We keep hearing from small builders of conveyors and packing machines who want a right-angle gearmotor servo from our catalogue that bolts on without any design work of their own. I think we can sell 3,000 a year. It has to deliver 35 N m all day at 110 rpm or more, and take 80 N m while accelerating. With the power off it must hold 50 N m. They index with it, so keep the play at the output under 15 arcmin, and aim for 10,000 hours at rated load.

It has to fit what they already have. Their machines have a plain 20 mm shaft and use a standard 24 x 50 shrink disc. Frames are drilled for M8 on 80 x 60 mm, with the shaft 50 mm above the foot, and some bolt to the top or nose instead. Side brackets use four M8 on an 80 mm circle. Others hang the unit on the shaft and anchor it to a single M8 stud, which can take 700 N. There is 170 mm of room along the shaft, everything included. The inverter is 400 V three-phase, with a 24 V brake output, an input for a two-pole resolver and one for a KTY temperature sensor. Cables arrive on M23 plugs, one for power and one for signals.

Rate it at 750 W drawn and IP65. There is carton dust and hosing down, and the air gets to 40 °C. One fitter should be able to lift it, so 10 kg at most without oil and disc. We need to sell at about 1,200 euros, so it should cost us no more than 650 to make.

---

**From the shaft back to the motor**

1. **Ratio 23.76:1.** I take a motor that gives 2.0 N m for good at 3,000 rpm. At 90% gear efficiency, 35 N m needs at least 35 / (2.0 x 0.9) = 19.4:1, and 110 rpm allows at most 27.3:1. Pairs of 12:59 and 6:29 teeth give 23.76:1, so 43 N m at 126 rpm.

2. **Helical and hypoid stages, not a worm.** A worm does this ratio in one stage, but at about 70% efficiency it turns 190 W of the motor's 628 W into heat. The two stages lose about 63 W. In a sealed unit without a fan, that decides it.

3. **The hypoid offset keeps the motor low.** The pinion shaft runs 8 mm below the output. The motor sits 29 mm above that, 71 mm over the foot; without the offset it would be at 79 mm.

4. **Module 0.8 in the first stage.** With module 1 and the same teeth, the wheel would reach 67 mm from the motor axis. The flange would grow from 120 to over 134 mm.

**Gears that ordinary machines can cut**

5. **A cylindrical hypoid pinion.** The cost aim rules out a bevel generator. The pinion is hobbed as a cylinder, and the ring's flanks are milled conjugate to it. All four gears are case-hardened 16MnCr5.

6. **Play is set by shims.** The hypoid pair has 0.1 mm at a radius of about 34 mm, or 10 arcmin. The helical pair adds 0.08 / 24.1 / 4.83 rad, or 2.4 arcmin. Shims at the output bearings and the front pinion bearing bring the mesh to this.

7. **Taper rollers on the pinion shaft.** At 80 N m the pinion sees about 2.4 kN across and 2 kN along its axis. Two 30203 bearings back to back take both, with an effective span of about 32 mm. Their cups push toward each other, so two circlips between them hold both in one straight bore.

**Getting a 78 mm ring into a closed box**

8. **The opening is underneath.** A side cover loses: M8 holes on an 80 mm circle leave 72 mm between them, and the ring is 78 mm. It goes in from below, through a 40 x 85 mm opening, and the hollow shaft is pushed through it from the side. The side walls stay part of the casting and carry the bearings and the bracket.

9. **Die-cast A380 housing.** A billet of 120 x 165 x 131 mm weighs 7.0 kg, and most of it would become chips. At 3,000 a year the dies serve the cost aim, and aluminium serves the 10 kg. Walls are mostly 4 to 6.5 mm, with draft, cored holes and 0.5 mm of stock on machined faces.

10. **Hollow shaft in C45.** It runs in two 6006 bearings. A 24 mm stub takes the shrink disc, and a bronze bush guides the machine's shaft at the other end.

**A motor without a fan**

11. **Extruded body, nine wound teeth.** Carton dust would clog a fan, so a 73 mm square 6063 extrusion sheds the heat. The stack is 170 laminations of 0.5 mm, and the rotor carries six rows of neodymium magnets. I estimate 145 °C in the winding and 118 °C on the housing in 40 °C air. So the insulators and lead carrier are PPS, and the motor's shaft seal and O-rings are fluororubber.

12. **The locating bearing sits beside the brake.** The brake's gap is only 0.2 mm. Located at the front bearing, about 140 mm ahead of the brake's mounting face, 80 K of warming would shift it by 140 x 80 x 11e-6 = 0.12 mm, since aluminium grows more than steel. From the rear bearing, whose 10 mm seat lies right beside that face, the shift is about 0.01 mm. The front bearing floats against a wave washer. An open shim of 0.3, 0.38 or 0.46 mm sets the gap.

13. **Small plugs that cannot be swapped.** Phase, resolver, brake and sensor plugs are 10, 8.5, 7 and 5 mm wide. Their leads go up through the pad to two angled M23 plugs. No cable crosses a joint that moves in use.

**Oil in, water out**

14. **Two rooms, one level.** A window and a groove join the ring's chamber to the helical gears' room, with about 0.3 litre of oil. Lip seals close the shafts. At the flange, metal pads take the screws' load and limit the gasket's squeeze to 20%. A breather valve lets warm air out.

**Hanging on one stud**

15. **A 140 mm torque arm.** Besides 80 N m, the unit's weight adds about 8.2 x 9.81 x 0.11 = 9 N m. The stud's 700 N then needs at least 127 mm; at 140 mm the pull is 636 N. The arm is cut from the same 3.42 mm S355 sheet as the lifting eye, which saves stock. A rod end with a ball takes up misalignment.

**Making**

- Gear housing, flange shield, rear housing: die cast, then machined
- Stator housing: extruded, bored, drilled
- Shafts, bush, spacers, flinger: turned; shaft seats ground
- Gears: turned, then hobbed or milled, hardened, polished
- Covers, arm, eye, brake shim: laser cut
- Laminations: stamped. Insulators and lead carrier: moulded. Gaskets: die cut
- Rod end: milled
- Bought: bearings, seals, brake, resolver, magnets, wire, plugs, fasteners

**Assembly and service**

1. Lift the ring gear in, push the hollow shaft through, add spacer and bearing.
2. Wind the pinion shaft into mesh; add shims, circlips, spacer, rear bearing, key, warmed wheel and lock nut.
3. Shim and seal the output; close the underside.
4. Wind the stack and bond it into its housing.
5. Bond and wrap the magnets on the motor shaft. Before the stator goes on, fit brake, rear bearing and rear housing; gauge the gap, slide in the shim.
6. Slide the stator over, add front bearing and shield, draw up four tie screws. Fit seal, flinger and pinion.
7. Fit and align the resolver, connect the plugs, close the rear cover.
8. Lay the flange gasket, wind the motor into mesh, bolt it down, fill with oil, fit the arm.

For service, drain the oil first; four M6 screws then release the whole motor, and the rear cover opens onto resolver and plugs. The brake comes off with the motor, so the machine's load must be blocked before that.

**Check against the brief**

- 35 N m at 110 rpm: met by calculation, 43 N m at 126 rpm; heat to be tested.
- 80 N m accelerating: to be tested. Hypoid flank pressure is an estimated 1,400 MPa at 43 N m, and rises with the root of the torque to about 1,900. Such steel bears only about 1,500 MPa endlessly, so the flanks' life must be worked out for the indexing cycle, and the gears enlarged if it falls short. The motor's 10.3 N m peak could make 220 N m, so the mounting sheet has the inverter limit it to 3.7 N m. In braking the limit must be 80 x 0.9 / 23.76 = 3.0 N m, because gear friction then adds to the output torque: 3.7 N m would put 98 N m on the gears.
- Hold 50 N m: met at the brake's rating, 2.4 x 23.76 = 57 N m; its hold on a hot motor is to be tested. The brake cannot hold the full 80 N m.
- 15 arcmin: about 13 by calculation; to be tested.
- 10,000 hours: to be tested. I estimate 8,000 to 14,000 for the pinion bearings, so the low end would miss it. A full sum with preload and acceleration peaks is due before release, and larger bearings if it stays under 10,000.
- 750 W drawn: about 730 W estimated hot; to be tested.
- IP65, 40 °C: to be tested. The housing is too hot to touch and carries a warning label; the mounting sheet also asks for a place out of reach or behind the machine's own guards, open to the air. A guard close round the motor would clog with carton dust. The flange gasket is fluororubber, because nitrile is good to about 100 °C, up to 18 °C too little beside the motor's housing; that joint's temperature needs measuring.
- 170 mm along the shaft: met, 148 mm from stub to pivot bolt; the shrink disc adds a few millimetres.
- 10 kg: met, 8.2 kg estimated.
- 700 N on the stud: to be tested, and within reach only if the stud is placed so that the rod stands within 20 degrees of square to the arm (677 N). With the arm leaning 23 degrees, the rod is drawn rising 23 degrees toward the motor, so it stands square to the arm and the pull is 636 N. Sloping 18 degrees down, it would be 41 degrees off square and the pull 636 / cos 41° = 843 N, a miss by 143 N. That stud would be 118 mm from the shaft, nearer than the 127 mm that any arm needs; the drawn one is 146 mm away. The mounting sheet asks for a stud 132 to 158 mm away, which keeps the rod within the 20 degrees. We don't yet know where the builders' studs stand; any outside that range need another arm or rod, and any nearer than 127 mm must be moved or the torque limited further. At either end of that range only 3% is left, on an estimated weight and gear efficiency, so the pull must be measured, both starting and stopping. Sideways the arm bears only 165 N at 0.6 of yield.
- Shaft, M8 patterns, inverter and plugs: met in size. Bore 20 H7, disc seat 24 mm, M8 on 80 x 60 mm at foot, top and nose, axis 50 mm up, four M8 on an 80 mm circle; 24 V brake, two-pole resolver, KTY84 sensor, two M23 plugs. A frame on the top face must end within 70 mm behind the output axis, because the motor flange rises 31 mm above that face. A flat side bracket must end within 85 mm of the axis, because the flange also stands 8 mm out past the side bosses. Whether the builders' frames and brackets do so is still to be asked.
- 650 euros: not costed; parts, tooling and labour must be priced first. Die casting, hobbed and milled gears and one gauge for covers, arm and eye serve it.

design.py (build123d, millimetres) builds the pieces and their assembly, and ends with product, the parts list, where each made piece names the folder of its shop programs. Its other words: bodies: what moves as one, the first standing still; joins: how the copies of a body hold; joints: a tree, each at 0 in the pose drawn; holds_by: the pair that keeps a setting, or hand, or load; couples: gears, screws, belts and cables; cables: drawn only; order: each copy with the way it comes from, and how far; show: about six seconds of the product at work; stands: false if it is held, hung or bolted down; mounted: what a wall, door or bench holds; part_of: the larger machine; yearly: how many are made in a year; spec: the ratings, loads, sizes and flows of such a product; turn: leaves its place by turning; drives: what moves each axis. Part 1 of 3:

FILE: design.py
"""Right-angle servo gearmotor: a brake servomotor on a two-stage helical and hypoid gear unit with a hollow shaft."""

import math
from functools import cache

from build123d import *


# ---- Axes. x runs along the output and y toward the motor; names that end in _Y or _X are stations on them.
OUTPUT_H = 50  # output axis above the foot
HYPOID_OFFSET = 8  # pinion shaft below the output axis
HELICAL_CENTRES = 29  # motor axis above the pinion shaft
MOTOR_RISE = HELICAL_CENTRES - HYPOID_OFFSET
MOTOR_H = OUTPUT_H + MOTOR_RISE

# ---- Shop allowances and fits
STOCK = 0.5  # on die-cast faces that are machined
DRAFT = 1.5
CORE_DRAFT = 1  # on the long cores
WALL = 4
LEAD_IN = 0.5
SEAT, ROTOR_SEAT = 0.015, 0.01  # m5 and k5 journals over a bearing's bore
PRESS, SHANK_PRESS, WHEEL_PRESS, CUP_PRESS, BUSH_PRESS = 0.03, 0.02, 0.02, 0.025, 0.06  # press fits over their holes
SLIP, MOTOR_SLIP, FLANGE_SLIP = 0.03, 0.06, 0.06  # spigots and seats under their bores
BOND, STATOR_BOND = 0.05, 0.12  # glue gaps on a diameter
GASKET_T, GASKET_GAP, FLANGE_GASKET_T, FLANGE_GASKET_GAP = 1, 0.8, 1.5, 1.2  # free and squeezed
PLATE_T = 3.42  # 10 gauge sheet
THREADS = {2.5: (0.45, 2.05), 3: (0.5, 2.5), 4: (0.7, 3.3), 6: (1, 5), 8: (1.25, 6.8), 10: (1, 9), 15: (1, 14)}  # pitch, tap drill; M10 and M15 are fine
CLEARANCE = {2.5: 2.9, 3: 3.4, 4: 4.5, 6: 6.6, 8: 9, 10: 10.5}
DRILL_POINT = 140

# ---- Gear housing, about the output axis
HALF = 50  # to the pads on top, nose and foot, and to each side
CORNER = 8
RAIL_X, RAIL_END_Y = 28, 41.5
RELIEF, RELIEF_HALF = 48.8, 15  # between two pads
TOP_Z, NOSE_Y, RECESS_END_Y, RECESS_BLEND = 46, -45, 45, 1.2  # the middle, between the rails
BULGE_R, BULGE_BLEND = 48.2, 25
FOOT_X, FOOT_PITCH, PAD_T, PAD_SINK_D = 40, 60, 9.6, 9  # M8 on 80 x 60, through the pads
SIDE_PCD, SIDE_BOSS_D, SIDE_BOSS_X, SIDE_THREAD = 80, 16, 52, 13
SIDE_FLOOR_X, SIDE_LEDGE_X, SIDE_HUB_R, FOOT_BOSS_W = 24.5, 34, 31.5, 12.6  # pockets in the side faces
SIDE_RIM, SIDE_RIM_REAR, SIDE_WEB = 44.5, 39.8, 8.6
COVER_Z, COVER_HALF, COVER_END_Y = -43, 30, 48  # cover under the gear chamber
COVER_MIDDLE_Y = (NOSE_Y + COVER_END_Y) / 2
COVER_SCREWS = [(side * 24.5, COVER_MIDDLE_Y + 30 * k) for side in (-1, 1) for k in (-1, 0, 1)]  # it seals either way round
COVER_THREAD, COVER_BOSS_R = 9, 4.5
CHAMBER_HALF, CHAMBER_Y, BELL_FLOOR_Y, BELL_WALL = 20, (-41, 44), 46.5, 6.5
ROOT_Y, ROOT_TOP = 53.5, 48.5  # where the neck leaves the box
NECK_HALF, NECK_TOP, NECK_BOTTOM, NECK_R = 42, 47.5, -5, 4
CONE_Y, CONE_R, FLANGE_FRONT_Y = 69, 24, 96
RIB_W, RIB_H, RIB_END_Y = 3.4, 1.4, 59
FLANGE_D, FLANGE_Y, FLANGE_BACK_Y = 120, 115, 121
SPIGOT_D, SPIGOT_L, BELL_R = 115, 2.5, 54.5
FLANGE_PCD, FLANGE_LUG_W, FLANGE_THREAD = 100, 16.6, 16  # four M6
FLANGE_PAD_W, FLANGE_PAD_R, FLANGE_SEAM = 10, 2.5, 0.2  # each screw clamps the shield on a pad, inside which the gasket runs; the rims stay just apart
FLANGE_ANGLES = (45, 135, 225, 315)
PINION_BOSS_R, PINION_BOSS_Y, PINION_FLOOR_Y, PINION_HOLE_D, WHEEL_ROOM_R = 25.5, 91.5, 56, 38, 25.2
OIL_WINDOW_W, OIL_WINDOW_Z = 32, (10, 36)  # joins bell and chamber at the oil's level, round the pinion's barrel
OIL_GROOVE_W, OIL_GROOVE_R = 5, 22.4  # joins them at the bottom, under the pinion's bearings
DRAIN_AT, DRAIN_BOSS_D, DRAIN_SPOT_D = (17, -36), 14.4, 14.5  # y and z of the chamber's drain, in the left side
DRAIN_SAVER_AT, DRAIN_SAVER = (7.6, -32.8), (5, 2.4)  # a cored slot thins the metal between its boss and the next

# ---- Bearings (bore, outside, width), lip seals and shims
OUTPUT_BEARING, OUTPUT_BEARING_X = (30, 55, 13), 24  # 6006
PINION_BEARING, FRONT_CONE_Y, REAR_CONE_Y = (17, 40, 13.25), 55, 93.5  # two 30203 back to back; the stations are the cones' backs
TAPER_RACE, TAPER_LEAN, TAPER_APEX, TAPER_REACH, TAPER_ROLLER, TAPER_ROLLERS, TAPER_CUP_W, TAPER_CONE_W = 13.13, 11.05, -66.06, 74.33, 5.4, 14, 11, 12  # 30203
FRONT_BEARING, FRONT_BEARING_Y = (17, 40, 12), 123  # 6203, floating
REAR_BEARING, REAR_BEARING_Y = (12, 32, 10), 272  # 6201, located beside the brake, so that warmth leaves the brake's gap as it is
OUTPUT_SEAL, OUTPUT_SEAL_X = (30, 55, 7), 49.5
MOTOR_SEAL = (17, 30, 7)
OUTPUT_SHIM = (45, 54.9, 1)  # DIN 988; its thickness is picked to set backlash and end play
PINION_SHIM = (34, 39.9, 2)  # a 30203's shoulder, which leaves its cage free; its thickness is picked to set mesh and preload
WAVE_WASHER, WAVE_HIGH, WAVE_FREE, WAVE_BITE = (33.2, 39.6, 0.6), 2, 3.2, 0.2  # fitted, free, and drawn into its seat
# DIN 471 and DIN 472 circlips: groove diameter, groove width, thickness, lug, back
SHAFT_CLIPS = {12: (11.5, 1.1, 1, 3.3, 1.8)}
BORE_CLIPS = {40: (42.5, 1.85, 1.75, 5.8, 3.9), 55: (58, 2.15, 2, 6.8, 5)}
OUTPUT_CLIP_X = OUTPUT_BEARING_X + OUTPUT_BEARING[2] + OUTPUT_SHIM[2]
FRONT_CUP_Y, REAR_CUP_Y = FRONT_CONE_Y + PINION_BEARING[2], REAR_CONE_Y - PINION_BEARING[2]
PINION_CLIP_YS = (FRONT_CUP_Y + PINION_SHIM[2], REAR_CUP_Y - PINION_SHIM[2] - BORE_CLIPS[40][2])  # their front faces
PINION_GROOVE_YS = (PINION_CLIP_YS[0] + BORE_CLIPS[40][2] - BORE_CLIPS[40][1], PINION_CLIP_YS[1])
PINION_NUT, PINION_NUT_SLOT, BEARING_SPACER_D = (15, 25, 5), (4, 2), 22  # KM2: thread, outside, width

# ---- Gears
PRESSURE_ANGLE = 20
HELICAL_MODULE, PINION_TEETH, WHEEL_TEETH, HELICAL_SHIFT, HELICAL_BACKLASH = 0.8, 12, 59, 0.4, 0.04
HELIX = math.degrees(math.acos(HELICAL_MODULE * (PINION_TEETH + WHEEL_TEETH) / 2 / HELICAL_CENTRES))
MESH_Y, PINION_W, WHEEL_W, WHEEL_BORE, TOOTH_LEAD_IN = 99.5, 14, 12, 16, 1
SHANK_D, SHANK_L, KNURL_L = 8, 15, 5  # the shank ends before the front bearing, whose seat it would swell
# The hypoid pinion is hobbed as a cylinder with shortened tips, and the ring's flanks are conjugate to it
HYPOID_MODULE, HYPOID_TEETH, RING_TEETH, HYPOID_HELIX, HYPOID_SHIFT, HYPOID_BACKLASH = 1.75, 6, 29, -40, 0.6, 0.1
HYPOID_TIP_D, HYPOID_Y, HOB_END_Y = 18.2, (25.5, 38.3), 39.7
NECK_D, NECK_FILLET, PINION_COLLAR_D, PINION_COLLAR_W = 11.2, 2, 21, 0.5  # from the fillet one arc rises to the collar, under the hob's path
PINION_RELIEF, PINION_END_Y = (13.4, 1.5), 111.5
RING_D, RING_INNER_D, RING_HUB_D, RING_CROWN, RING_ROOT_R = 78, 57, 47, 0.012, 0.8
RING_BORE, RING_BACK_BORE, RING_STEP_X = 34, 33, -4  # two lands, so that the key has entered before either grips
RING_BACK_X, RING_WEB_X, RING_ROOT_X, RING_FLANK_X, RING_TIP_X, RING_HUB_X = -15.5, -10.1, -9.5, -9, -6.5, 8.5
# DIN 6885 keys: width, height, length, depth in the shaft, depth in the hub; the ring's is one size down, for the hollow shaft's wall
RING_KEY, WHEEL_KEY, BRAKE_KEY, RESOLVER_KEY = (8, 7, 20, 4, 3.3), (5, 5, 10, 3, 2.3), (4, 4, 16, 2.5, 1.8), (3, 3, 8, 1.8, 1.4)

# ---- Hollow shaft: 20 H7 bore and 24 seat for a 24 x 50 shrink disc, which is put on with the machine's shaft
STUB_D, STUB_X, STUB_END_X, STUB_GROOVE_X = 24, -52, -73, -57.5
OUTPUT_BORE, CLAMP_END_X, RELIEF_BORE = 20, -45, 21
OUTPUT_COLLAR_D, OUTPUT_END_X, BUSH_D, BUSH_L, SPACER_D = 37, 51, 24, 13, 38

# ---- Motor; x and y of its sections are about the motor axis
MOTOR_HALF, FACE_HALF, NOTCH_R, EDGE_R = 36.5, 24.5, 4, 1.2
MOTOR_JOINT_Y, MOTOR_END_Y = 285, 311
BLOCK_TOP, BLOCK_X, PAD_HALF, PAD_UNDER, PAD_TOP = 28.5, 26.5, 29.5, 35.5, 44.5
TIES = [(sx * 31, sy * 17.5) for sx in (-1, 1) for sy in (-1, 1)]  # four M4
TIE_L, TIE_SEAT_Y, TIE_THREAD, TIE_BOSS_D, TIE_POCKET_D, TIE_WAY_D = 180, 293, 9.2, 9, 8, 4.7
STATOR_D, STATOR_STEP_D, STATOR_RELIEF, MOTOR_SPIGOT_L = 63, 60, (63.2, 8), 6
STATOR_KEY_W, STATOR_KEY_R = 4, 31.2  # a groove under the brake clocks the stator
DOWEL_AT, PIN_D, PIN_L, PIN_SUNK, DOWEL_HOLE_D = (33, -10.5), 3, 16, 10, 3.2  # a spring pin clocks the rear housing
O_RING, O_GROOVE, O_GROOVE_AT = (60, 1.5), (60.6, 2.15), 2
STACK_Y, LAMINATION_T, LAMINATIONS = 145, 0.5, 170
STACK_L = LAMINATIONS * LAMINATION_T
STACK_END_Y = STACK_Y + STACK_L
SLOTS, STATOR_BORE, TOOTH_W, SHOE_R, YOKE_R, SLOT_MOUTH = 9, 36, 6.4, 19.6, 27.7, 2.4
INSULATOR_T, INSULATOR_H, INSULATOR_D, INSULATOR_NOTCH = 1.5, 5, 59, (3.7, 2.7)
COIL_R, LINER, NEEDLE_WAY = (20, 27.2), 0.25, 2.4  # the winding needle's way between two coils then takes a phase separator
POLES, MAGNET_T, MAGNET_ARC, WRAP_T, CORE_D = 6, 3.2, 52, 0.3, 28
NOSE_END_Y = MESH_Y + PINION_W / 2
MOTOR_COLLAR_D, MOTOR_WAIST_D, TAIL_D, TAIL_THREAD, TAIL_END_Y = 24, 18, 10, 8, 310.5
FLINGER_D, FLINGER_HUB_D, FLINGER_L, FLINGER_T, FLINGER_Y = 28, 20, 4.5, 1.2, 107.5
SHIELD_FACE_Y = FLANGE_Y - SPIGOT_L
SHIELD_HUB_D, SHIELD_HUB_Y, SHIELD_NOSE_D, SHIELD_LAND_R, SHIELD_FACE_R = 48, 135.5, 38, 53, 41.2
PRY_ANGLE, PRY_W = 138, 4
OIL_PLUG_R, OIL_PLUG_ANGLES, OIL_PLUG_D, OIL_BOSS_D = 47.5, (180, 270, 20), 10, 16  # level plug at 0.3 litre, the bell's drain, and the breather's filling hole
BRAKE_D, BRAKE_L, BRAKE_GAP, BRAKE_HUB_Y, BRAKE_SCREW_R, BRAKE_LUG_T, BRAKE_LUG_W = 44, 20, 0.2, 240, 27, 3, 7.2
BRAKE_SHIM, BRAKE_SHIM_MOUTH = (27, 43, 0.38), 19  # picked from 0.3, 0.38 and 0.46 to set the gap; it slides in sideways and keeps the bearing in
BRAKE_Y = REAR_BEARING_Y - BRAKE_SHIM[2]
RESOLVER_D, RESOLVER_L, RESOLVER_Y, RESOLVER_SEAT_Y = 36.8, 16, 286.5, 291  # size 15
RESOLVER_ROTOR_D, RESOLVER_SCREW_R, RESOLVER_FLANGE_D, RESOLVER_FLANGE_T = 20, 23, 41, 2
CLEAT_R, CLEAT_W, CLEAT_T, CLEAT_HEEL, CLEAT_RELIEF = (18.8, 26.2), 6, 2, 1.4, 0.15
REAR_BOSS_ANGLES, REAR_BOSS_R, EARTH_ANGLE, EARTH_R, TERMINAL_T, M3_THREAD = (30, 150, 270), 24.6, 215, 23.6, 0.8, 6.8
REAR_CUP_R, REAR_SEAT_R, REAR_HUB_R, REAR_HOLE_D = 26.4, 26.5, 21, 27
ROOM_R, ROOM_TOP, ROOM_BOTTOM, ROOM_HALVES, ROOM_TIE_R = 31, 39.7, -31.5, (23, 20.5), 8.5  # the wiring room; its half widths at the tie screws and at its ends
PAD_RIB_HALF, PAD_RIB_UNDER = 7.5, 36.2  # carries the plugs' inner screws
LEAD_WINDOW_R, LEAD_WINDOW_ARC, LEAD_COLLAR = (21.4, 28.8), 86, (16, 1)
REAR_SCREWS = [(sx * 29, sy * 23.8) for sx in (-1, 1) for sy in (-1, 1)]  # outside the gasket
REAR_COVER_INSET, REAR_COVER_THREAD = 0.8, 8
REAR_GASKET, REAR_GROOVE, REAR_GROOVE_OUT = (1.6, 1.5), (2.4, 1.2), 2.1  # width and height; the cover closes on metal, and squeezes it by a fifth
# The lead carrier covers the coils' links, and takes their leads over the brake in two troughs that end in sockets
CARRIER_Y, CARRIER_PLATE_Y, CARRIER_T, CARRIER_BORE, CARRIER_PLAY = STACK_END_Y + INSULATOR_H, 245, 1.8, 39, 0.1
TROUGH_R, TROUGH_DRAFT = (22.4, 27.4), 0.5
SOCKET_Y, SOCKET_R, SOCKET_T, SOCKET_L, SOCKET_WALL = 289, 25.85, 3.8, 12, 0.6  # mouth, and middle from the axis
NOSE_L, GRIP_L, BARB = 4, 5, 0.35  # of the small plugs
PHASE_WAY, SENSOR_WAY, BRAKE_WAY, RESOLVER_WAY = (3, 3, 90), (2, 2, 60), (2, 3, 120), (6, 1.25, 0)  # poles, pitch, angle; no two are equally wide, so the four go home one way only
LABEL, LABEL_END_Y = (35.5, 50, 0.15), 190.5  # rating plate
WARNING_SIDE, WARNING_AT = 25, (0, 204.5)  # hot surface label

# ---- Angled M23 x 1 plugs, about the middle of their base
PLUG_PITCH, PLUG_Y, PLUG_BASE, PLUG_BASE_T, PLUG_HOLES, PLUG_WAY_D, PLUG_THREAD = 30, 298, 25, 3, 19.8, 13, 5.8
PLUG_COLLAR_D, PLUG_COLLAR_H, PLUG_COLUMN_D, PLUG_SCREW_Y, PLUG_SEAM_Y = 18, 9, 24, 15.5, 1.3
PLUG_DIMPLES = ((-13, 3), (5, 5.5))  # station and diameter
PLUG_AXIS_H, PLUG_BODY_D, PLUG_FLAT, PLUG_BODY_Y, PLUG_TAIL_Y = 26.5, 25.5, 11.6, -19, 21
PLUG_MOUTH_Y, PLUG_MOUTH_D, PLUG_LOCK_D, PLUG_BORE = -39, 21.4, 23, 19.8
INSERT_FACE_Y, INSERT_BACK_Y, PIN_TIP_Y = -30, -14, -36
POWER_PINS = [(0, 0, 2), (6, 50, 2), (6, -8, 2), (6, -66, 2), (5.6, 117, 1), (5.6, 163, 1)]  # radius, angle, diameter: PE, U, V, W, brake
POWER_BLANKS = [(5.6, 205), (5.6, 245)]
SIGNAL_PINS = [(6, angle, 1) for angle in (90, 130, 170, 210, 250, 290, 330)] + [(2.3, 150, 1)]  # resolver, sensor
SIGNAL_BLANKS = [(6, 10), (6, 50), (2.3, 30), (2.3, 270)]

# ---- Lifting eye, torque arm and rod end
EYE_H, EYE_R, EYE_HOLE, EYE_WAIST, EYE_BAND, EYE_PAD_D, EYE_SHOULDER = 71, 10.5, 11.5, 16.6, 11, 14, (112, 134)
ARM_L, ARM_LEAN, ARM_R, ARM_TIP_R, ARM_HOLE = 140, 23, 49, 11, 56
ARM_WINDOW, ARM_WINDOW_R = (50, 114, 20), 4  # base, apex, half width; the legs beside it bear 165 N across the tip at 0.6 of yield
ROD_EYE_D, ROD_T, ROD_L, ROD_TAIL_D, ROD_TAIL_HOLE, ROD_EDGE = 29, 7, 40, 18, 8.5, 1.5
ROD_WAIST, ROD_BLEND, ROD_TILT = 12, 8, 2
BALL_BORE, BALL_D, BALL_W, BALL_RACE_D, BALL_RACE_W = 10, 16, 9, 19, 6  # GE10
CAP_D, CAP_H, CAP_L = 12, 1.6, 8  # blanking screws

# ---- Standard fasteners
CAP_HEADS = {2.5: (4.5, 2), 3: (5.5, 2.5), 4: (7, 3), 6: (10, 5)}  # ISO 4762: head, key
BUTTON_HEADS = {3: (5.7, 1.65, 2), 4: (7.6, 2.2, 2.5)}  # ISO 7380: head, height, key
HEXAGONS = {8: (13, 5.3), 10: (16, 6.4)}  # ISO 4017: across flats, height
NUTS = {8: 6.8, 10: 8.4}  # ISO 4032: height
SPRING_WASHER = (3.1, 5.6, 1)  # DIN 7980, pressed flat
WASHERS = {8: (8.4, 16, 1.6), 10: (10.5, 20, 2)}  # ISO 7089
SEALING_RING, BALL_WASHER = (10.2, 13.5, 1), (10.5, 22, 1.2)

BASE = (Align.CENTER, Align.CENTER, Align.MIN)
HANGING = (Align.CENTER, Align.CENTER, Align.MAX)


# ==== Shared features


def polar(radius, angle):
    return radius * math.cos(math.radians(angle)), radius * math.sin(math.radians(angle))


def lean(length, angle=DRAFT):
    return length * math.tan(math.radians(angle))


def contour(start, *steps, datum=0):
    """Corners (radius, z) of a turned surface. A step is its diameter, its end, and the chamfers at its start and end (negative in a bore)."""
    points = []
    for d, end, first, last in steps:
        points += [(d / 2 - first, start), (d / 2, start + abs(first))] if first else [(d / 2, start)]
        points += [(d / 2, end - abs(last)), (d / 2 - last, end)] if last else [(d / 2, end)]
        start = end
    return list(dict.fromkeys((round(r, 9), round(z - datum, 9)) for r, z in points))


def half_section(outside, inside=None):
    """The face that is revolved about z."""
    inside = inside or [(0, outside[0][1]), (0, outside[-1][1])]
    with BuildSketch(Plane.XZ) as section:
        Polygon(*outside, *inside[::-1], align=None)
    return section.sketch


def ring(bore, outside, width, z=0):
    with BuildPart() as part:
        with Locations((0, 0, z)):
            Cylinder(outside / 2, width, align=BASE)
            Cylinder(bore / 2, width, align=BASE, mode=Mode.SUBTRACT)
    return part.part


def drill_point(d):
    return lean(d / 2, 90 - DRILL_POINT / 2)


def drill_depth(size, thread):
    return thread + 2 * THREADS[size][0]


@cache
def tapped_hole(size, thread):
    """A blind tapped hole down from z = 0, with its drilled run-out and point."""
    core, deep = THREADS[size][1] / 2, drill_depth(size, thread)
    with BuildPart() as hole:
        with BuildSketch(Plane.XZ):
            Polygon((0, 0), (0, -deep - drill_point(2 * core)), (core, -deep), (core, -thread), (size / 2, -thread), (size / 2, 0), align=None)
        revolve(axis=Axis.Z)
    return hole.part


@cache
def core_pin(size, thread):
    """The tapered hole that is cast where a thread will be."""
    mouth = THREADS[size][1] / 2 - 0.25
    with BuildPart() as pin:
        with Locations((0, 0, -thread)):
            Cone(mouth - lean(thread + 1, CORE_DRAFT), mouth, thread + 1, align=BASE)
    return pin.part


def keyseat(key, shaft_d, z):
    """The closed keyway in a shaft, on +x."""
    with BuildPart() as seat:
        with BuildSketch(Plane.YZ.offset(shaft_d / 2 - key[3])):
            with Locations((0, z)):
                SlotOverall(key[2], key[0], rotation=90)
        extrude(amount=key[1])
    return seat.part


def keyway(key, bore, z0, z1):
    """The broached keyway in a hub, on +x."""
    with BuildPart() as way:
        with Locations((0, 0, z0)):
            Box(bore / 2 + key[4], key[0], z1 - z0, align=(Align.MIN, Align.CENTER, Align.MIN))
    return way.part


def motor_plane(y, z=MOTOR_H):
    """Across the motor's or the pinion shaft's axis: z to the rear, y up."""
    return Plane(origin=(0, y, z), x_dir=(-1, 0, 0), z_dir=(0, 1, 0))


# ==== Gear housing

PAD_HOLES = {
    "top": [Plane(origin=(sx * FOOT_X, sy * FOOT_PITCH / 2, HALF), z_dir=(0, 0, 1)).location for sx in (-1, 1) for sy in (-1, 1)],
    "nose": [Plane(origin=(sx * FOOT_X, -HALF, sz * FOOT_PITCH / 2), z_dir=(0, -1, 0)).location for sx in (-1, 1) for sz in (-1, 1)],
    "foot": [Plane(origin=(sx * FOOT_X, sy * FOOT_PITCH / 2, -HALF), z_dir=(0, 0, -1)).location for sx in (-1, 1) for sy in (-1, 1)],
}
ALL_PAD_HOLES = [hole for holes in PAD_HOLES.values() for hole in holes]
SIDE_HOLES = {side: [Plane(origin=(side * SIDE_BOSS_X, *polar(SIDE_PCD / 2, 90 * k)), x_dir=(0, 1, 0), z_dir=(side, 0, 0)).location for k in range(4)] for side in (-1, 1)}
FLANGE_FLOOR_Y = SHIELD_FACE_Y - FLANGE_GASKET_GAP
FLANGE_SCREWS = [polar(FLANGE_PCD / 2, angle) for angle in FLANGE_ANGLES]
FLANGE_HOLES = [motor_plane(SHIELD_FACE_Y, MOTOR_RISE).location * Pos(*at) for at in FLANGE_SCREWS]
COVER_HOLES = [Plane(origin=(x, y, COVER_Z), z_dir=(0, 0, -1)).location for x, y in COVER_SCREWS]
CORED_COVER_HOLES = COVER_HOLES[1::3]  # the middle two lie in thick metal
DRAIN = Plane(origin=(STOCK - SIDE_LEDGE_X, *DRAIN_AT), x_dir=(0, 1, 0), z_dir=(-1, 0, 0)).location
DRAIN_L = SIDE_LEDGE_X - CHAMBER_HALF + 1
CONE_SLOPE = (FLANGE_D / 2 - CONE_R) / (FLANGE_FRONT_Y - CONE_Y)


def rear_plan(end_y):
    """The box from above, behind the rails, drafted from the parting line."""
    x = HALF - 1.5 - (HALF - 1.5 - NECK_HALF) * (end_y - RAIL_END_Y) / (ROOT_Y - RAIL_END_Y)
    return [(HALF - 1.5, RAIL_END_Y), (x, end_y), (0, end_y + lean(x, CORE_DRAFT)), (-x, end_y), (1.5 - HALF, RAIL_END_Y)]


def rear_wall():
    """Behind the rails the box narrows to the neck; under the neck it ends sooner."""
    with BuildPart() as wall:
        with BuildSketch(Plane.XY.offset(ROOT_TOP)):
            Polygon(*rear_plan(ROOT_Y), align=None)
        extrude(amount=NECK_BOTTOM - 2 - ROOT_TOP)
        with BuildSketch(Plane.XZ):
            Polygon((0, NECK_BOTTOM - 1.5), (HALF, NECK_BOTTOM - 0.5), (HALF, HALF), (-HALF, HALF), (-HALF, NECK_BOTTOM - 0.5), align=None)
        extrude(amount=-2 * ROOT_Y, mode=Mode.INTERSECT)
        with BuildSketch(Plane.XY.offset(COVER_Z - STOCK)):
            Polygon(*rear_plan(COVER_END_Y), align=None)
        extrude(amount=STOCK - COVER_Z)
    return wall.part


def rib_section(x, proud):
    """The rib on the parting line: it starts on the neck and climbs the cone."""
    ahead = proud * math.hypot(1, 1 / CONE_SLOPE)

    def on_cone(z):
        return CONE_Y + (z - MOTOR_RISE - CONE_R) / CONE_SLOPE - ahead, z

    top, floor = MOTOR_RISE + FLANGE_D / 2 - 1, NECK_TOP - 2
    with BuildSketch(Plane.YZ.offset(x)) as section:
        Polygon((RIB_END_Y, floor), (CONE_Y + 6, floor), (FLANGE_FRONT_Y + 3, top), on_cone(top), on_cone(NECK_TOP + proud), (RIB_END_Y + 4, NECK_TOP + proud), align=None)
    return section.sketch


def neck_and_bell():
    """The rectangular neck that runs into the cone and the round motor flange."""
    with BuildPart() as bell:
        with BuildSketch(motor_plane(RAIL_END_Y, 0)) as neck:
            fall = lean(NECK_HALF, CORE_DRAFT)
            Polygon((NECK_HALF, NECK_BOTTOM + fall), (NECK_HALF, NECK_TOP - fall), (0, NECK_TOP), (-NECK_HALF, NECK_TOP - fall), (-NECK_HALF, NECK_BOTTOM + fall), (0, NECK_BOTTOM), align=None)
            fillet([v for v in neck.vertices() if abs(v.X) > 1], NECK_R)
        extrude(amount=FLANGE_FRONT_Y + 2 - RAIL_END_Y)
        with BuildSketch(Plane.XY.offset(MOTOR_RISE)) as cone:
            Polygon((0, CONE_Y), (CONE_R, CONE_Y), (FLANGE_D / 2, FLANGE_FRONT_Y), (FLANGE_D / 2, FLANGE_Y + STOCK), (0, FLANGE_Y + STOCK), align=None)
            fillet(cone.vertices().group_by(Axis.X)[-1].sort_by(Axis.Y)[0], 2.5)
        revolve(axis=Axis((0, 0, MOTOR_RISE), (0, 1, 0)))
        fillet(bell.edges(Select.NEW), 2.5)
        sunk, flank = -1, RIB_W / 2 + RIB_H
        loft([rib_section(-flank, sunk), rib_section(-RIB_W / 2, RIB_H), rib_section(RIB_W / 2, RIB_H), rib_section(flank, sunk)], ruled=True)
        with Locations(motor_plane(RAIL_END_Y, -HYPOID_OFFSET)):  # under the neck: the pinion shaft's barrel and the wheel's drum
            Cylinder(PINION_BOSS_R + 0.4, PINION_BOSS_Y - RAIL_END_Y, align=BASE)
        with BuildSketch(Plane.XY.offset(-HYPOID_OFFSET)):
            drum = WHEEL_ROOM_R + WALL
            Polygon((0, PINION_BOSS_Y - 8), (drum - 4, PINION_BOSS_Y - 8), (drum, PINION_BOSS_Y - WALL), (drum, FLANGE_FRONT_Y + 3), (0, FLANGE_FRONT_Y + 3), align=None)
        revolve(axis=Axis((0, 0, -HYPOID_OFFSET), (0, 1, 0)))
    return bell.part


def top_recess():
    with BuildPart() as recess:
        with BuildSketch(Plane.XY.offset(TOP_Z)):
            with Locations((0, RECESS_END_Y - HALF - 5)):
                RectangleRounded(2 * RAIL_X - 3, 2 * HALF + 10, 1.5)
        extrude(amount=HALF + 1 - TOP_Z, taper=-20)
        fillet(recess.faces().sort_by(Axis.Z)[0].edges(), RECESS_BLEND)
    return recess.part


def nose_recess():
    """Its floor bulges round the ring gear, and blends into the rails."""
    with BuildPart() as recess:
        with BuildSketch(Plane.XY):
            Polygon((RAIL_X - 1.5, NOSE_Y), (1.5 - RAIL_X, NOSE_Y), (-RAIL_X - 0.3, -HALF - 1), (RAIL_X + 0.3, -HALF - 1), align=None)
        extrude(amount=HALF + 1, both=True)
        with BuildSketch(Plane.YZ):
            blend_y, share = NOSE_Y - BULGE_BLEND, BULGE_R / (BULGE_R + BULGE_BLEND)
            blend_z = math.sqrt((BULGE_R + BULGE_BLEND) ** 2 - blend_y**2)
            with BuildLine():
                RadiusArc((NOSE_Y, blend_z), (blend_y * share, blend_z * share), BULGE_BLEND)
                ThreePointArc((blend_y * share, blend_z * share), (-BULGE_R, 0), (blend_y * share, -blend_z * share))
                RadiusArc((blend_y * share, -blend_z * share), (NOSE_Y, -blend_z), BULGE_BLEND)
                Polyline((NOSE_Y, -blend_z), (NOSE_Y + 2, -blend_z), (NOSE_Y + 2, blend_z), (NOSE_Y, blend_z))
            make_face()
        extrude(amount=RAIL_X + 1, both=True, mode=Mode.SUBTRACT)
        fillet(recess.edges().filter_by(Axis.Z).group_by(Axis.Y)[-1], RECESS_BLEND)
    return recess.part


def side_pocket(sy, sz, deep):
    """One quarter of a side face, between hub, rim and screw bosses; its deep part stays under the thin middle of the box."""
    inset = 0.35 if deep else 0
    web, near, far, under = SIDE_WEB / 2 + inset, (FOOT_PITCH - FOOT_BOSS_W) / 2, (FOOT_PITCH + FOOT_BOSS_W) / 2, HALF - PAD_T
    round_boss = [(web, SIDE_RIM), (near, SIDE_RIM), (near, under), (far, under), (far, SIDE_RIM), (HALF - CORNER - 2, SIDE_RIM)]
    if deep:
        reach = (under if sy < 0 else SIDE_RIM_REAR) - inset
        corners = [(web, under - inset), (reach, under - inset), (reach, web)]
    elif sy < 0:
        corners = round_boss + [(z, y) for y, z in round_boss[::-1]]
    else:
        corners = round_boss[:5] + [(SIDE_RIM_REAR, SIDE_RIM), (SIDE_RIM_REAR, web)]
    with BuildSketch() as pocket:
        Polygon(*[(sy * y, sz * z) for y, z in ((web, web), *corners)][::-sy * sz], align=None)
        Circle(SIDE_HUB_R + inset, mode=Mode.SUBTRACT)
        with PolarLocations(SIDE_PCD / 2, 4):
            Circle(SIDE_BOSS_D / 2 + 0.1 + inset, mode=Mode.SUBTRACT)
        corners = pocket.vertices().sort_by_distance((0, 0, 0))
        fillet(corners[:4], 0.7)
        fillet(corners[4:], 1.4)
    return pocket.sketch


@cache
def gear_chamber():
    """The room for the ring gear, open to the foot."""
    with BuildPart() as room:
        with BuildSketch(Plane.XY.offset(COVER_Z - 1)):
            with Locations((0, sum(CHAMBER_Y) / 2)):
                RectangleRounded(2 * CHAMBER_HALF, CHAMBER_Y[1] - CHAMBER_Y[0], 2.5)
        extrude(amount=TOP_Z - WALL - COVER_Z + 1, taper=CORE_DRAFT)
    return room.part


def flange_lugs(wide):
    """Round each flange screw, and from there out to the wall."""
    with BuildSketch() as lugs:
        with PolarLocations(FLANGE_PCD / 2 + wide / 2, 4, start_angle=FLANGE_ANGLES[0]):
            SlotOverall(2 * wide, wide)
    return lugs.sketch


def flange_rebate(inset=0):
    """The outline of the flange gasket's seat, along the wall and round the pads."""
    with BuildSketch() as rebate:
        with Locations(Rot(Z=FLANGE_ANGLES[0])):
            Circle(SPIGOT_D / 2 - inset)
        add(flange_lugs(FLANGE_PAD_W + 2 * inset), mode=Mode.SUBTRACT)
        fillet([v for v in rebate.vertices() if math.hypot(v.X, v.Y) > BELL_R], FLANGE_PAD_R - inset)
    return rebate.sketch


@cache
def bell_room():
    """The room for the helical gears and the cored seat of the pinion bearings, open to the motor."""
    mouth, floor = FLANGE_Y + 1, FLANGE_FLOOR_Y + STOCK
    with BuildPart() as room:
        with BuildSketch(Plane.XY.offset(MOTOR_RISE)):
            inner, skin = BELL_R - lean(floor - FLANGE_FRONT_Y), BELL_WALL * math.hypot(1, 1 / CONE_SLOPE)
            Polygon((0, CONE_Y + skin), (CONE_R, CONE_Y + skin), (inner, CONE_Y + skin + (inner - CONE_R) / CONE_SLOPE), (BELL_R, floor),
                    (SPIGOT_D / 2 - STOCK, floor), (SPIGOT_D / 2 - STOCK + 0.2, mouth), (0, mouth), align=None)
        revolve(axis=Axis((0, 0, MOTOR_RISE), (0, 1, 0)))
        with BuildSketch(motor_plane(FLANGE_FRONT_Y, (NECK_TOP + NECK_BOTTOM) / 2)):
            RectangleRounded(2 * (NECK_HALF - WALL), NECK_TOP - NECK_BOTTOM - 2 * WALL, 3)
        extrude(amount=FLANGE_FRONT_Y - BELL_FLOOR_Y, dir=(0, -1, 0), taper=CORE_DRAFT)
        with Locations(motor_plane(BELL_FLOOR_Y - 1, -HYPOID_OFFSET)):
            long = PINION_BOSS_Y - BELL_FLOOR_Y + 1
            Cone(PINION_BOSS_R + lean(long, CORE_DRAFT), PINION_BOSS_R, long, align=BASE, mode=Mode.SUBTRACT)
        lug_top = SHIELD_FACE_Y + STOCK  # lugs for the flange screws
        extrude(motor_plane(lug_top, MOTOR_RISE) * flange_lugs(FLANGE_LUG_W), amount=lug_top - PINION_BOSS_Y + 8, dir=(0, -1, 0), taper=-DRAFT, mode=Mode.SUBTRACT)
        with BuildSketch(Plane.XY.offset(-HYPOID_OFFSET)):
            seat, shoulder = PINION_BEARING[1] / 2 - 0.3, PINION_FLOOR_Y + STOCK
            Polygon((0, CHAMBER_Y[1] - 3), (PINION_HOLE_D / 2 - 0.3, CHAMBER_Y[1] - 3), (PINION_HOLE_D / 2, shoulder), (seat - lean(PINION_BOSS_Y - shoulder, 0.7), shoulder), (seat, PINION_BOSS_Y),
                    (WHEEL_ROOM_R - 0.1, PINION_BOSS_Y), (WHEEL_ROOM_R + 0.2, floor), (0, floor), align=None)
        revolve(axis=Axis((0, 0, -HYPOID_OFFSET), (0, 1, 0)))
        with BuildSketch(motor_plane(PINION_BOSS_Y, -HYPOID_OFFSET)):
            with Locations((0, -OIL_GROOVE_R)):
                RectangleRounded(OIL_GROOVE_W + 1, OIL_GROOVE_R, 2, align=(Align.CENTER, Align.MIN))
        extrude(amount=PINION_BOSS_Y - CHAMBER_Y[1] + 3, dir=(0, -1, 0), taper=0.7)
        with BuildSketch(motor_plane(BELL_FLOOR_Y + 1, 0)) as window:
            with Locations((0, sum(OIL_WINDOW_Z) / 2)):
                Rectangle(OIL_WINDOW_W, OIL_WINDOW_Z[1] - OIL_WINDOW_Z[0])
            with Locations((0, -HYPOID_OFFSET)):
                Circle(PINION_BOSS_R + 1, mode=Mode.SUBTRACT)
            fillet(window.vertices(), 1)
        extrude(amount=BELL_FLOOR_Y - CHAMBER_Y[1] + 4, dir=(0, -1, 0), taper=3)
        with Locations(*FLANGE_HOLES):
            add(core_pin(6, drill_depth(6, FLANGE_THREAD)))
    return room.part


@cache
def gear_housing_casting():
    """The gear housing as it leaves the die, with stock on its pads, bosses, bores and flange."""
    pad, cut, step = HALF + STOCK, HALF - CORNER - STOCK, RELIEF_HALF - 1
    with BuildPart() as casting:
        with BuildSketch(Plane.YZ):  # rails
            upper = [(RAIL_END_Y, pad), (RELIEF_HALF + 0.4, pad), (step, RELIEF), (-step, RELIEF), (-RELIEF_HALF - 0.4, pad), (-cut, pad), (-pad, cut), (-pad, RELIEF_HALF + 0.4), (-RELIEF, step)]
            Polygon(*upper, *[(y, -z) for y, z in upper[:0:-1]], (RAIL_END_Y - 0.5, -pad), (RAIL_END_Y, COVER_Z - STOCK), align=None)
        extrude(amount=HALF, both=True)
        add(rear_wall())
        add([top_recess(), nose_recess()], mode=Mode.SUBTRACT)
        with BuildSketch(Plane.XZ):  # recess for the cover
            Polygon((COVER_HALF + 1, COVER_Z - STOCK), (-COVER_HALF - 1, COVER_Z - STOCK), (-COVER_HALF - 1.6, -HALF - 1), (COVER_HALF + 1.6, -HALF - 1), align=None)
        extrude(amount=HALF + 1, both=True, mode=Mode.SUBTRACT)
        fillet([e for e in casting.edges().filter_by(Axis.X) if (e.center() - Vector(0, NOSE_Y, TOP_Z)).length < 0.01], 1.5)
        add(neck_and_bell())
        with Locations(*SIDE_HOLES[-1], *SIDE_HOLES[1]):
            with Locations((0, 0, STOCK)):
                Cone(SIDE_BOSS_D / 2 + lean(10, CORE_DRAFT), SIDE_BOSS_D / 2, 10, align=HANGING)
        for side in (-1, 1):  # pockets and the cored output bore
            for sy, sz in ((1, 1), (-1, 1), (-1, -1), (1, -1)):
                for deep, x, floor in ((False, HALF, SIDE_LEDGE_X), (True, SIDE_LEDGE_X, SIDE_FLOOR_X)):
                    extrude(Plane.YZ.offset(side * x) * side_pocket(sy, sz, deep), amount=x - floor, dir=(-side, 0, 0), taper=CORE_DRAFT, mode=Mode.SUBTRACT)
            with Locations(Plane(origin=(side * (CHAMBER_HALF - 3), 0, 0), x_dir=(0, 1, 0), z_dir=(side, 0, 0))):
                mouth, long = OUTPUT_BEARING[1] / 2 - 0.3, HALF + 4 - CHAMBER_HALF
                Cone(mouth - lean(long, CORE_DRAFT), mouth, long, align=BASE, mode=Mode.SUBTRACT)
        with BuildSketch(Plane.YZ.offset(-SIDE_LEDGE_X)):  # the drain's boss
            for toward in ((0, DRAIN_AT[1]), (0, 0)):
                SlotCenterPoint(Vector(DRAIN_AT) * 0.8 + Vector(toward) * 0.2, DRAIN_AT, DRAIN_BOSS_D)
            Circle(SIDE_HUB_R - 1, mode=Mode.SUBTRACT)
        extrude(amount=SIDE_LEDGE_X - SIDE_FLOOR_X, taper=-CORE_DRAFT)
        with BuildSketch(Plane.YZ.offset(-SIDE_LEDGE_X)):
            with Locations(DRAIN_SAVER_AT):
                SlotOverall(*DRAIN_SAVER)
        extrude(amount=SIDE_LEDGE_X - SIDE_FLOOR_X - 1, taper=CORE_DRAFT, mode=Mode.SUBTRACT)
        with Locations(*[(x, y, COVER_Z + 1) for x, y in COVER_SCREWS if y != COVER_MIDDLE_Y]):  # bosses for the cover's screws
            Cylinder(COVER_BOSS_R, COVER_THREAD, align=BASE)
            with Locations((0, 0, COVER_THREAD)):
                Sphere(COVER_BOSS_R)
        add(gear_chamber(), mode=Mode.SUBTRACT)
        add(bell_room(), mode=Mode.SUBTRACT)
        with Locations(*ALL_PAD_HOLES):
            add(core_pin(8, PAD_T + 1), mode=Mode.SUBTRACT)
        for hole in (*SIDE_HOLES[-1], *SIDE_HOLES[1]):  # the lowest pin stops short of the cover
            with Locations(hole):
                add(core_pin(8, SIDE_BOSS_X - (COVER_HALF + 2.5 if hole.position.Z < -1 else SIDE_FLOOR_X)), mode=Mode.SUBTRACT)
        with Locations(*CORED_COVER_HOLES):
            add(core_pin(4, COVER_THREAD), mode=Mode.SUBTRACT)
        with Locations(DRAIN):
            add(core_pin(OIL_PLUG_D, DRAIN_L), mode=Mode.SUBTRACT)
    return casting.part


def make_gear_housing():
    with BuildPart() as housing:
        add(gear_housing_casting())
        for normal in ((0, 0, 1), (0, -1, 0), (0, 0, -1)):  # pads
            with Locations(Plane(origin=Vector(normal) * HALF, x_dir=(1, 0, 0), z_dir=normal)):
                Box(2 * HALF + 10, 2 * HALF, 2, align=BASE, mode=Mode.SUBTRACT)
        with Locations((0, 0, COVER_Z)):  # the cover's face
            Box(2 * COVER_HALF + 1, 2 * HALF + 10, 2, align=HANGING, mode=Mode.SUBTRACT)
        for side in (-1, 1):
            with Locations(Plane(origin=(side * SIDE_BOSS_X, 0, 0), x_dir=(0, 1, 0), z_dir=(side, 0, 0))):
                Cylinder(HALF, 2, align=BASE, mode=Mode.SUBTRACT)
        with BuildSketch(Plane.XY):  # one bore for both output bearings and seals
            bore, (groove, width) = OUTPUT_BEARING[1] / 2, BORE_CLIPS[55][:2]
            Rectangle(2 * HALF, bore, align=(Align.CENTER, Align.MIN))
            for side in (-1, 1):
                with Locations((side * (OUTPUT_CLIP_X + BORE_CLIPS[55][2] - width / 2), 0)):
                    Rectangle(width, groove / 2, align=(Align.CENTER, Align.MIN))
                Polygon((side * HALF, bore), (side * HALF, bore + LEAD_IN), (side * (HALF - LEAD_IN), bore), align=None)
        revolve(axis=Axis.X, mode=Mode.SUBTRACT)
        with BuildSketch(Plane.XY.offset(-HYPOID_OFFSET)):  # seat of the pinion bearings
            bore, (groove, width) = (PINION_BEARING[1] - CUP_PRESS) / 2, BORE_CLIPS[40][:2]
            Polygon((0, PINION_FLOOR_Y), (bore, PINION_FLOOR_Y), (bore, PINION_BOSS_Y - LEAD_IN), (bore + LEAD_IN, PINION_BOSS_Y), (0, PINION_BOSS_Y), align=None)
            with Locations(*[(0, y) for y in PINION_GROOVE_YS]):
                Rectangle(groove / 2, width, align=(Align.MIN, Align.MIN))
        revolve(axis=Axis((0, 0, -HYPOID_OFFSET), (0, 1, 0)), mode=Mode.SUBTRACT)
        with BuildSketch(Plane.XY.offset(MOTOR_RISE)):  # flange face and the recess for the motor's spigot
            Polygon((0, SHIELD_FACE_Y), (SPIGOT_D / 2, SHIELD_FACE_Y), (SPIGOT_D / 2, FLANGE_Y - 0.3), (SPIGOT_D / 2 + 0.3, FLANGE_Y), (FLANGE_D, FLANGE_Y), (FLANGE_D, FLANGE_Y + 2), (0, FLANGE_Y + 2), align=None)
        revolve(axis=Axis((0, 0, MOTOR_RISE), (0, 1, 0)), mode=Mode.SUBTRACT)
        extrude(motor_plane(FLANGE_FLOOR_Y, MOTOR_RISE) * flange_rebate(), amount=FLANGE_GASKET_GAP, dir=(0, 1, 0), mode=Mode.SUBTRACT)
        with Locations(*ALL_PAD_HOLES):
            Cylinder(4, PAD_T + 1, align=HANGING, mode=Mode.SUBTRACT)
            Cone(0, PAD_SINK_D / 2, PAD_SINK_D / 2, align=HANGING, mode=Mode.SUBTRACT)
        with Locations(DRAIN):
            Cylinder(DRAIN_SPOT_D / 2, 1, align=BASE, mode=Mode.SUBTRACT)
            Cylinder(OIL_PLUG_D / 2, DRAIN_L, align=HANGING, mode=Mode.SUBTRACT)
        with Locations(*SIDE_HOLES[-1], *SIDE_HOLES[1]):
            add(tapped_hole(8, SIDE_THREAD), mode=Mode.SUBTRACT)
        with Locations(*FLANGE_HOLES):
            add(tapped_hole(6, FLANGE_THREAD), mode=Mode.SUBTRACT)
        with Locations(*COVER_HOLES):
            add(tapped_hole(4, COVER_THREAD), mode=Mode.SUBTRACT)
    return housing.part


def cover_outline():
    with BuildSketch() as outline:
        with Locations((0, COVER_MIDDLE_Y)):
            RectangleRounded(2 * COVER_HALF, COVER_END_Y - NOSE_Y, 3)
        with Locations(*COVER_SCREWS):
            Circle(CLEARANCE[4] / 2, mode=Mode.SUBTRACT)
    return outline.sketch


def make_gear_cover():
    with BuildPart() as cover:
        extrude(cover_outline(), amount=PLATE_T)
    return cover.part


def make_cover_gasket():
    with BuildPart() as gasket:
        extrude(cover_outline(), amount=GASKET_T)
        with BuildSketch():
            with Locations((0, sum(CHAMBER_Y) / 2)):
                RectangleRounded(2 * CHAMBER_HALF - 2, CHAMBER_Y[1] - CHAMBER_Y[0], 4)
        extrude(amount=GASKET_T, mode=Mode.SUBTRACT)
    return gasket.part


def make_flange_gasket():
    with BuildPart() as gasket:
        with BuildSketch():
            Circle(BELL_R - 0.3)
            add(flange_lugs(FLANGE_LUG_W), mode=Mode.SUBTRACT)
        opening = extrude(amount=FLANGE_GASKET_T, mode=Mode.PRIVATE)
        extrude(flange_rebate(0.2), amount=FLANGE_GASKET_T, dir=(0, 0, 1))
        add(opening, mode=Mode.SUBTRACT)
    return gasket.part


# ==== Gears


class Helical:
    """Involute teeth of a hobbed gear; a positive helix is right-handed."""

    def __init__(self, module, teeth, helix, shift, backlash):
        self.module, self.teeth, self.helix, self.shift, self.backlash = module, teeth, helix, shift, backlash
        self.pitch_r = module * teeth / 2 / math.cos(math.radians(helix))
        self.tip_r, self.root_r = self.pitch_r + module * (1 + shift), self.pitch_r + module * (shift - 1.25)
        self.pressure = math.atan(math.tan(math.radians(PRESSURE_ANGLE)) / math.cos(math.radians(helix)))
        self.base_r = self.pitch_r * math.cos(self.pressure)
        self.twist = math.tan(math.radians(helix)) / self.pitch_r  # radians a millimetre

    def half_tooth(self, r):
        """Half the angle that a tooth fills at a radius, in radians."""
        roll = math.acos(min(self.base_r / r, 1))
        at_pitch = (math.pi / 2 + 2 * self.shift * math.tan(math.radians(PRESSURE_ANGLE))) / self.teeth - self.backlash / 2 / self.pitch_r
        return at_pitch + math.tan(self.pressure) - self.pressure - math.tan(roll) + roll

    def solid(self, width):
        """The toothed cylinder up from z = 0, with a tooth on +x at half its width."""
        low = max(self.base_r, self.root_r)
        radii = [low + (self.tip_r - low) * share for share in (0, 0.1, 0.3, 0.6, 1)]
        edges = []
        for k in range(self.teeth):
            middle, pitch = 2 * math.pi * k / self.teeth - self.twist * width / 2, 2 * math.pi / self.teeth

            def at(r, side, more=0):
                return Vector(*polar(r, math.degrees(middle + side * self.half_tooth(r) + more)))

            for side in (-1, 1):
                edges.append(Edge.make_spline([at(r, side) for r in radii]))
                if low > self.root_r:
                    edges.append(Edge.make_line(at(self.root_r, side), at(low, side)))
            edges.append(Edge.make_three_point_arc(at(self.tip_r, -1), at(self.tip_r, 0), at(self.tip_r, 1)))
            edges.append(Edge.make_three_point_arc(at(self.root_r, 1), at(self.root_r, 0, pitch / 2), at(self.root_r, -1, pitch)))
        return Solid.extrude_linear_with_rotation(Face(Wire(edges)), (0, 0, 0), (0, 0, width), math.degrees(self.twist * width))

MOTOR_PINION = Helical(HELICAL_MODULE, PINION_TEETH, HELIX, HELICAL_SHIFT, HELICAL_BACKLASH)
WHEEL = Helical(HELICAL_MODULE, WHEEL_TEETH, -HELIX, -HELICAL_SHIFT, HELICAL_BACKLASH)
HYPOID_PINION = Helical(HYPOID_MODULE, HYPOID_TEETH, HYPOID_HELIX, HYPOID_SHIFT, 0)


@cache
def ring_flanks(r, x):
    """The two angles, in degrees, between which the hypoid pinion sweeps a gap at radius r and station x, with backlash and crowning."""
    gear, angles = HYPOID_PINION, []
    reach = math.sqrt((HYPOID_TIP_D / 2) ** 2 - x**2)
    for k in range(-100, 101):
        across = reach * k / 100
        along = math.sqrt(r**2 - (across - HYPOID_OFFSET) ** 2)
        turned = math.atan2(across, -x) - gear.twist * (along - (HYPOID_Y[0] + HOB_END_Y) / 2)
        for side in (-1, 1):
            angles.append(math.atan2(across - HYPOID_OFFSET, along) - (turned + side * gear.half_tooth(math.hypot(across, x))) * HYPOID_TEETH / RING_TEETH)
    off_middle = (4 * r - RING_D - RING_INNER_D) / (RING_D - RING_INNER_D)
    play = (HYPOID_BACKLASH / 2 + RING_CROWN * off_middle**2) / r
    return math.degrees(min(angles) - play), math.degrees(max(angles) + play)


def beside_flank(r, x, side, off):
    """The point that lies this far from a flank (side 0 or 1) into the gap, at station x."""
    (x0, y0), (x1, y1) = (polar(at, ring_flanks(at, x)[side]) for at in (r - 0.1, r + 0.1))
    push = off * (1 - 2 * side) / math.hypot(x1 - x0, y1 - y0)
    return (x0 + x1) / 2 - push * (y1 - y0), (y0 + y1) / 2 + push * (x1 - x0)


def ring_gap_section(x):
    """Under the flanks the gap closes in the root's two radii."""
    radii = [RING_INNER_D / 2 - 1 + (RING_D / 2 - RING_INNER_D / 2 + 2) * k / 6 for k in range(7)]
    above, here = (math.sqrt(RING_ROOT_R**2 - (RING_ROOT_X + RING_ROOT_R - at) ** 2) for at in (RING_FLANK_X, min(x, RING_FLANK_X)))
    left, right = ([beside_flank(r, max(x, RING_FLANK_X), side, above - here) for r in radii] for side in (0, 1))
    with BuildSketch(Plane.XY.offset(x)) as section:
        with BuildLine():
            Spline(*left)
            Line(left[-1], right[-1])
            Spline(*right[::-1])
            Line(right[0], left[0])
        make_face()
    return section.sketch


def ring_gap():
    top, floor = RING_TIP_X + 0.05, RING_ROOT_X + 0.01
    with BuildPart() as gap:
        loft([ring_gap_section(RING_FLANK_X + (top - RING_FLANK_X) * share) for share in (0, 0.08, 0.22, 0.45, 0.72, 1)])
        loft([ring_gap_section(floor + (RING_FLANK_X - floor) * share) for share in (0, 0.2, 0.55, 1)])
    return gap.part


RING_OUTSIDE = contour(RING_BACK_X, (RING_D, RING_TIP_X, LEAD_IN, 0)) + [(RING_INNER_D / 2, RING_TIP_X), (RING_INNER_D / 2, RING_WEB_X)] + contour(RING_WEB_X, (RING_HUB_D, RING_HUB_X, 0, LEAD_IN))
RING_INSIDE = contour(RING_BACK_X, (RING_BACK_BORE, RING_STEP_X, -0.3, (RING_BACK_BORE - RING_BORE) / 2), (RING_BORE, RING_HUB_X, 0, -LEAD_IN))


def make_ring_gear():
    with BuildPart() as gear:
        revolve(half_section(RING_OUTSIDE, RING_INSIDE), axis=Axis.Z)
        add(keyway(RING_KEY, RING_BORE, RING_BACK_X, RING_HUB_X), mode=Mode.SUBTRACT)
        gap = ring_gap()
        with PolarLocations(0, RING_TEETH):
            add(gap, mode=Mode.SUBTRACT)
    return gear.part


PINION_NUT_Y = REAR_CONE_Y + WHEEL_W
NECK_AT, COLLAR_AT = HYPOID_Y[1] + NECK_FILLET - HYPOID_Y[0], FRONT_CONE_Y - PINION_COLLAR_W - HYPOID_Y[0]
NECK_ARC = ((COLLAR_AT - NECK_AT) ** 2 + ((PINION_COLLAR_D - NECK_D) / 2) ** 2) / (PINION_COLLAR_D - NECK_D)
PINION_HEAD = contour(HYPOID_Y[0], (HYPOID_TIP_D, HYPOID_Y[1], LEAD_IN, 0), datum=HYPOID_Y[0])
CONE_SEAT_D, WHEEL_SEAT_D = PINION_BEARING[0] + SEAT, WHEEL_BORE + WHEEL_PRESS
PINION_SHAFT_OUTSIDE = contour(FRONT_CONE_Y - PINION_COLLAR_W, (PINION_COLLAR_D, FRONT_CONE_Y, 0, 0), (CONE_SEAT_D, REAR_CONE_Y - 0.5, 0, (CONE_SEAT_D - WHEEL_SEAT_D) / 2),
                               (WHEEL_SEAT_D, PINION_NUT_Y - PINION_RELIEF[1], 0, 0.2), (PINION_NUT[0], PINION_END_Y, 0, 0.7), datum=HYPOID_Y[0])
PINION_SHAFT_GROOVES = [(*PINION_RELIEF, PINION_NUT_Y - PINION_RELIEF[1] - HYPOID_Y[0])]  # diameter, width, z
WHEEL_KEY_AT = REAR_CONE_Y + 0.2 + WHEEL_KEY[2] / 2 - HYPOID_Y[0]


def make_pinion_shaft():
    hobbed, neck = HOB_END_Y - HYPOID_Y[0], (NECK_D / 2, NECK_AT)
    length, behind_teeth = PINION_END_Y - HYPOID_Y[0], (NECK_D / 2 + NECK_FILLET, NECK_AT - NECK_FILLET)
    with BuildPart() as gaps:
        Cylinder(PINION_COLLAR_D / 2, hobbed, align=BASE)
        add(HYPOID_PINION.solid(hobbed), mode=Mode.SUBTRACT)
    with BuildPart() as shaft:
        with BuildSketch(Plane.XZ):
            with BuildLine():
                Polyline(*PINION_SHAFT_OUTSIDE, (0, length), (0, 0), *PINION_HEAD, behind_teeth)
                RadiusArc(behind_teeth, neck, NECK_FILLET)
                RadiusArc(neck, PINION_SHAFT_OUTSIDE[0], NECK_ARC)
            make_face()
        revolve(axis=Axis.Z)
        add(gaps.part, mode=Mode.SUBTRACT)
        for d, wide, z in PINION_SHAFT_GROOVES:
            add(ring(d, PINION_COLLAR_D, wide, z), mode=Mode.SUBTRACT)
        add(keyseat(WHEEL_KEY, WHEEL_BORE, WHEEL_KEY_AT), mode=Mode.SUBTRACT)
    return shaft.part


BEARING_SPACER_L = REAR_CONE_Y - FRONT_CONE_Y - 2 * TAPER_CONE_W
BEARING_SPACER_OUTSIDE = contour(0, (BEARING_SPACER_D, BEARING_SPACER_L, 0.3, 0.3))
BEARING_SPACER_INSIDE = contour(0, (PINION_BEARING[0] + 0.2, BEARING_SPACER_L, -0.3, -0.3))


def make_bearing_spacer():  # the nut clamps both cones on it, and the rear shim sets their preload
    with BuildPart() as spacer:
        revolve(half_section(BEARING_SPACER_OUTSIDE, BEARING_SPACER_INSIDE), axis=Axis.Z)
    return spacer.part


def tooth_lead_in(gear, z, inward):
    """The chamfer on the ends of the teeth, by which two gears find their mesh."""
    with BuildPart() as chamfer_ring:
        with BuildSketch(Plane.XZ):
            Polygon((gear.tip_r - TOOTH_LEAD_IN - 1, z - inward), (gear.tip_r + 1, z - inward), (gear.tip_r + 1, z + inward * (TOOTH_LEAD_IN + 1)), align=None)
        revolve(axis=Axis.Z)
    return chamfer_ring.part


WHEEL_INSIDE = contour(0, (WHEEL_BORE, WHEEL_W, -0.3, -0.3))


def make_helical_wheel():
    with BuildPart() as wheel:
        add(WHEEL.solid(WHEEL_W))
        add(tooth_lead_in(WHEEL, WHEEL_W, -1), mode=Mode.SUBTRACT)
        revolve(half_section(WHEEL_INSIDE), axis=Axis.Z, mode=Mode.SUBTRACT)
        add(keyway(WHEEL_KEY, WHEEL_BORE, 0, WHEEL_W), mode=Mode.SUBTRACT)
    return wheel.part


SHANK_OUTSIDE = contour(PINION_W, (SHANK_D + SHANK_PRESS, PINION_W + SHANK_L, 0, LEAD_IN))


def make_motor_pinion():  # its ground shank centres it, and a knurl next to the teeth, which is drawn smooth, bites into the shaft
    with BuildPart() as pinion:
        add(MOTOR_PINION.solid(PINION_W))
        add(tooth_lead_in(MOTOR_PINION, 0, 1), mode=Mode.SUBTRACT)
        revolve(half_section(SHANK_OUTSIDE), axis=Axis.Z)
    return pinion.part


# ==== Output shaft

HOLLOW_OUTSIDE = contour(STUB_END_X, (STUB_D, STUB_X, 1, 0), (OUTPUT_BEARING[0] + SEAT, RING_BACK_X + 0.5, 1, 0), (RING_BACK_BORE + PRESS, RING_STEP_X + 0.5, LEAD_IN, 0),
                         (RING_BORE + PRESS, RING_HUB_X, (RING_BORE - RING_BACK_BORE) / 2, 0), (OUTPUT_COLLAR_D, OUTPUT_BEARING_X, 0.3, 0.3), (OUTPUT_BEARING[0] + SEAT, OUTPUT_END_X, 0, 1))
RELIEF_X = CLAMP_END_X + drill_point(RELIEF_BORE - OUTPUT_BORE)
HOLLOW_INSIDE = contour(STUB_END_X, (OUTPUT_BORE, CLAMP_END_X, -0.3, 0)) + contour(RELIEF_X, (RELIEF_BORE, OUTPUT_END_X - BUSH_L, 0, 0), (BUSH_D, OUTPUT_END_X, 0, -LEAD_IN))
HOLLOW_GROOVES = [(STUB_D - 0.5, 0.8, STUB_GROOVE_X)]  # marks how far the shrink disc goes on
RING_KEY_AT = (RING_BACK_X + RING_HUB_X) / 2


def make_hollow_shaft():
    with BuildPart() as shaft:
        revolve(half_section(HOLLOW_OUTSIDE, HOLLOW_INSIDE), axis=Axis.Z)
        for d, wide, z in HOLLOW_GROOVES:
            add(ring(d, OUTPUT_COLLAR_D, wide, z), mode=Mode.SUBTRACT)
        add(keyseat(RING_KEY, RING_BORE, RING_KEY_AT), mode=Mode.SUBTRACT)
    return shaft.part


BUSH_OUTSIDE, BUSH_INSIDE = contour(0, (BUSH_D + BUSH_PRESS, BUSH_L, LEAD_IN, 0)), contour(0, (OUTPUT_BORE + 0.08, BUSH_L, 0, -LEAD_IN))  # the press closes its bore by 0.05


def make_support_bush():  # carries the machine's shaft opposite the shrink disc
    with BuildPart() as bush:
        revolve(half_section(BUSH_OUTSIDE, BUSH_INSIDE), axis=Axis.Z)
    return bush.part


SPACER_L = RING_BACK_X + OUTPUT_BEARING_X
SPACER_OUTSIDE, SPACER_INSIDE = contour(0, (SPACER_D, SPACER_L, LEAD_IN, 0.3)), contour(0, (OUTPUT_BEARING[0] + 0.2, SPACER_L, -0.3, -LEAD_IN))
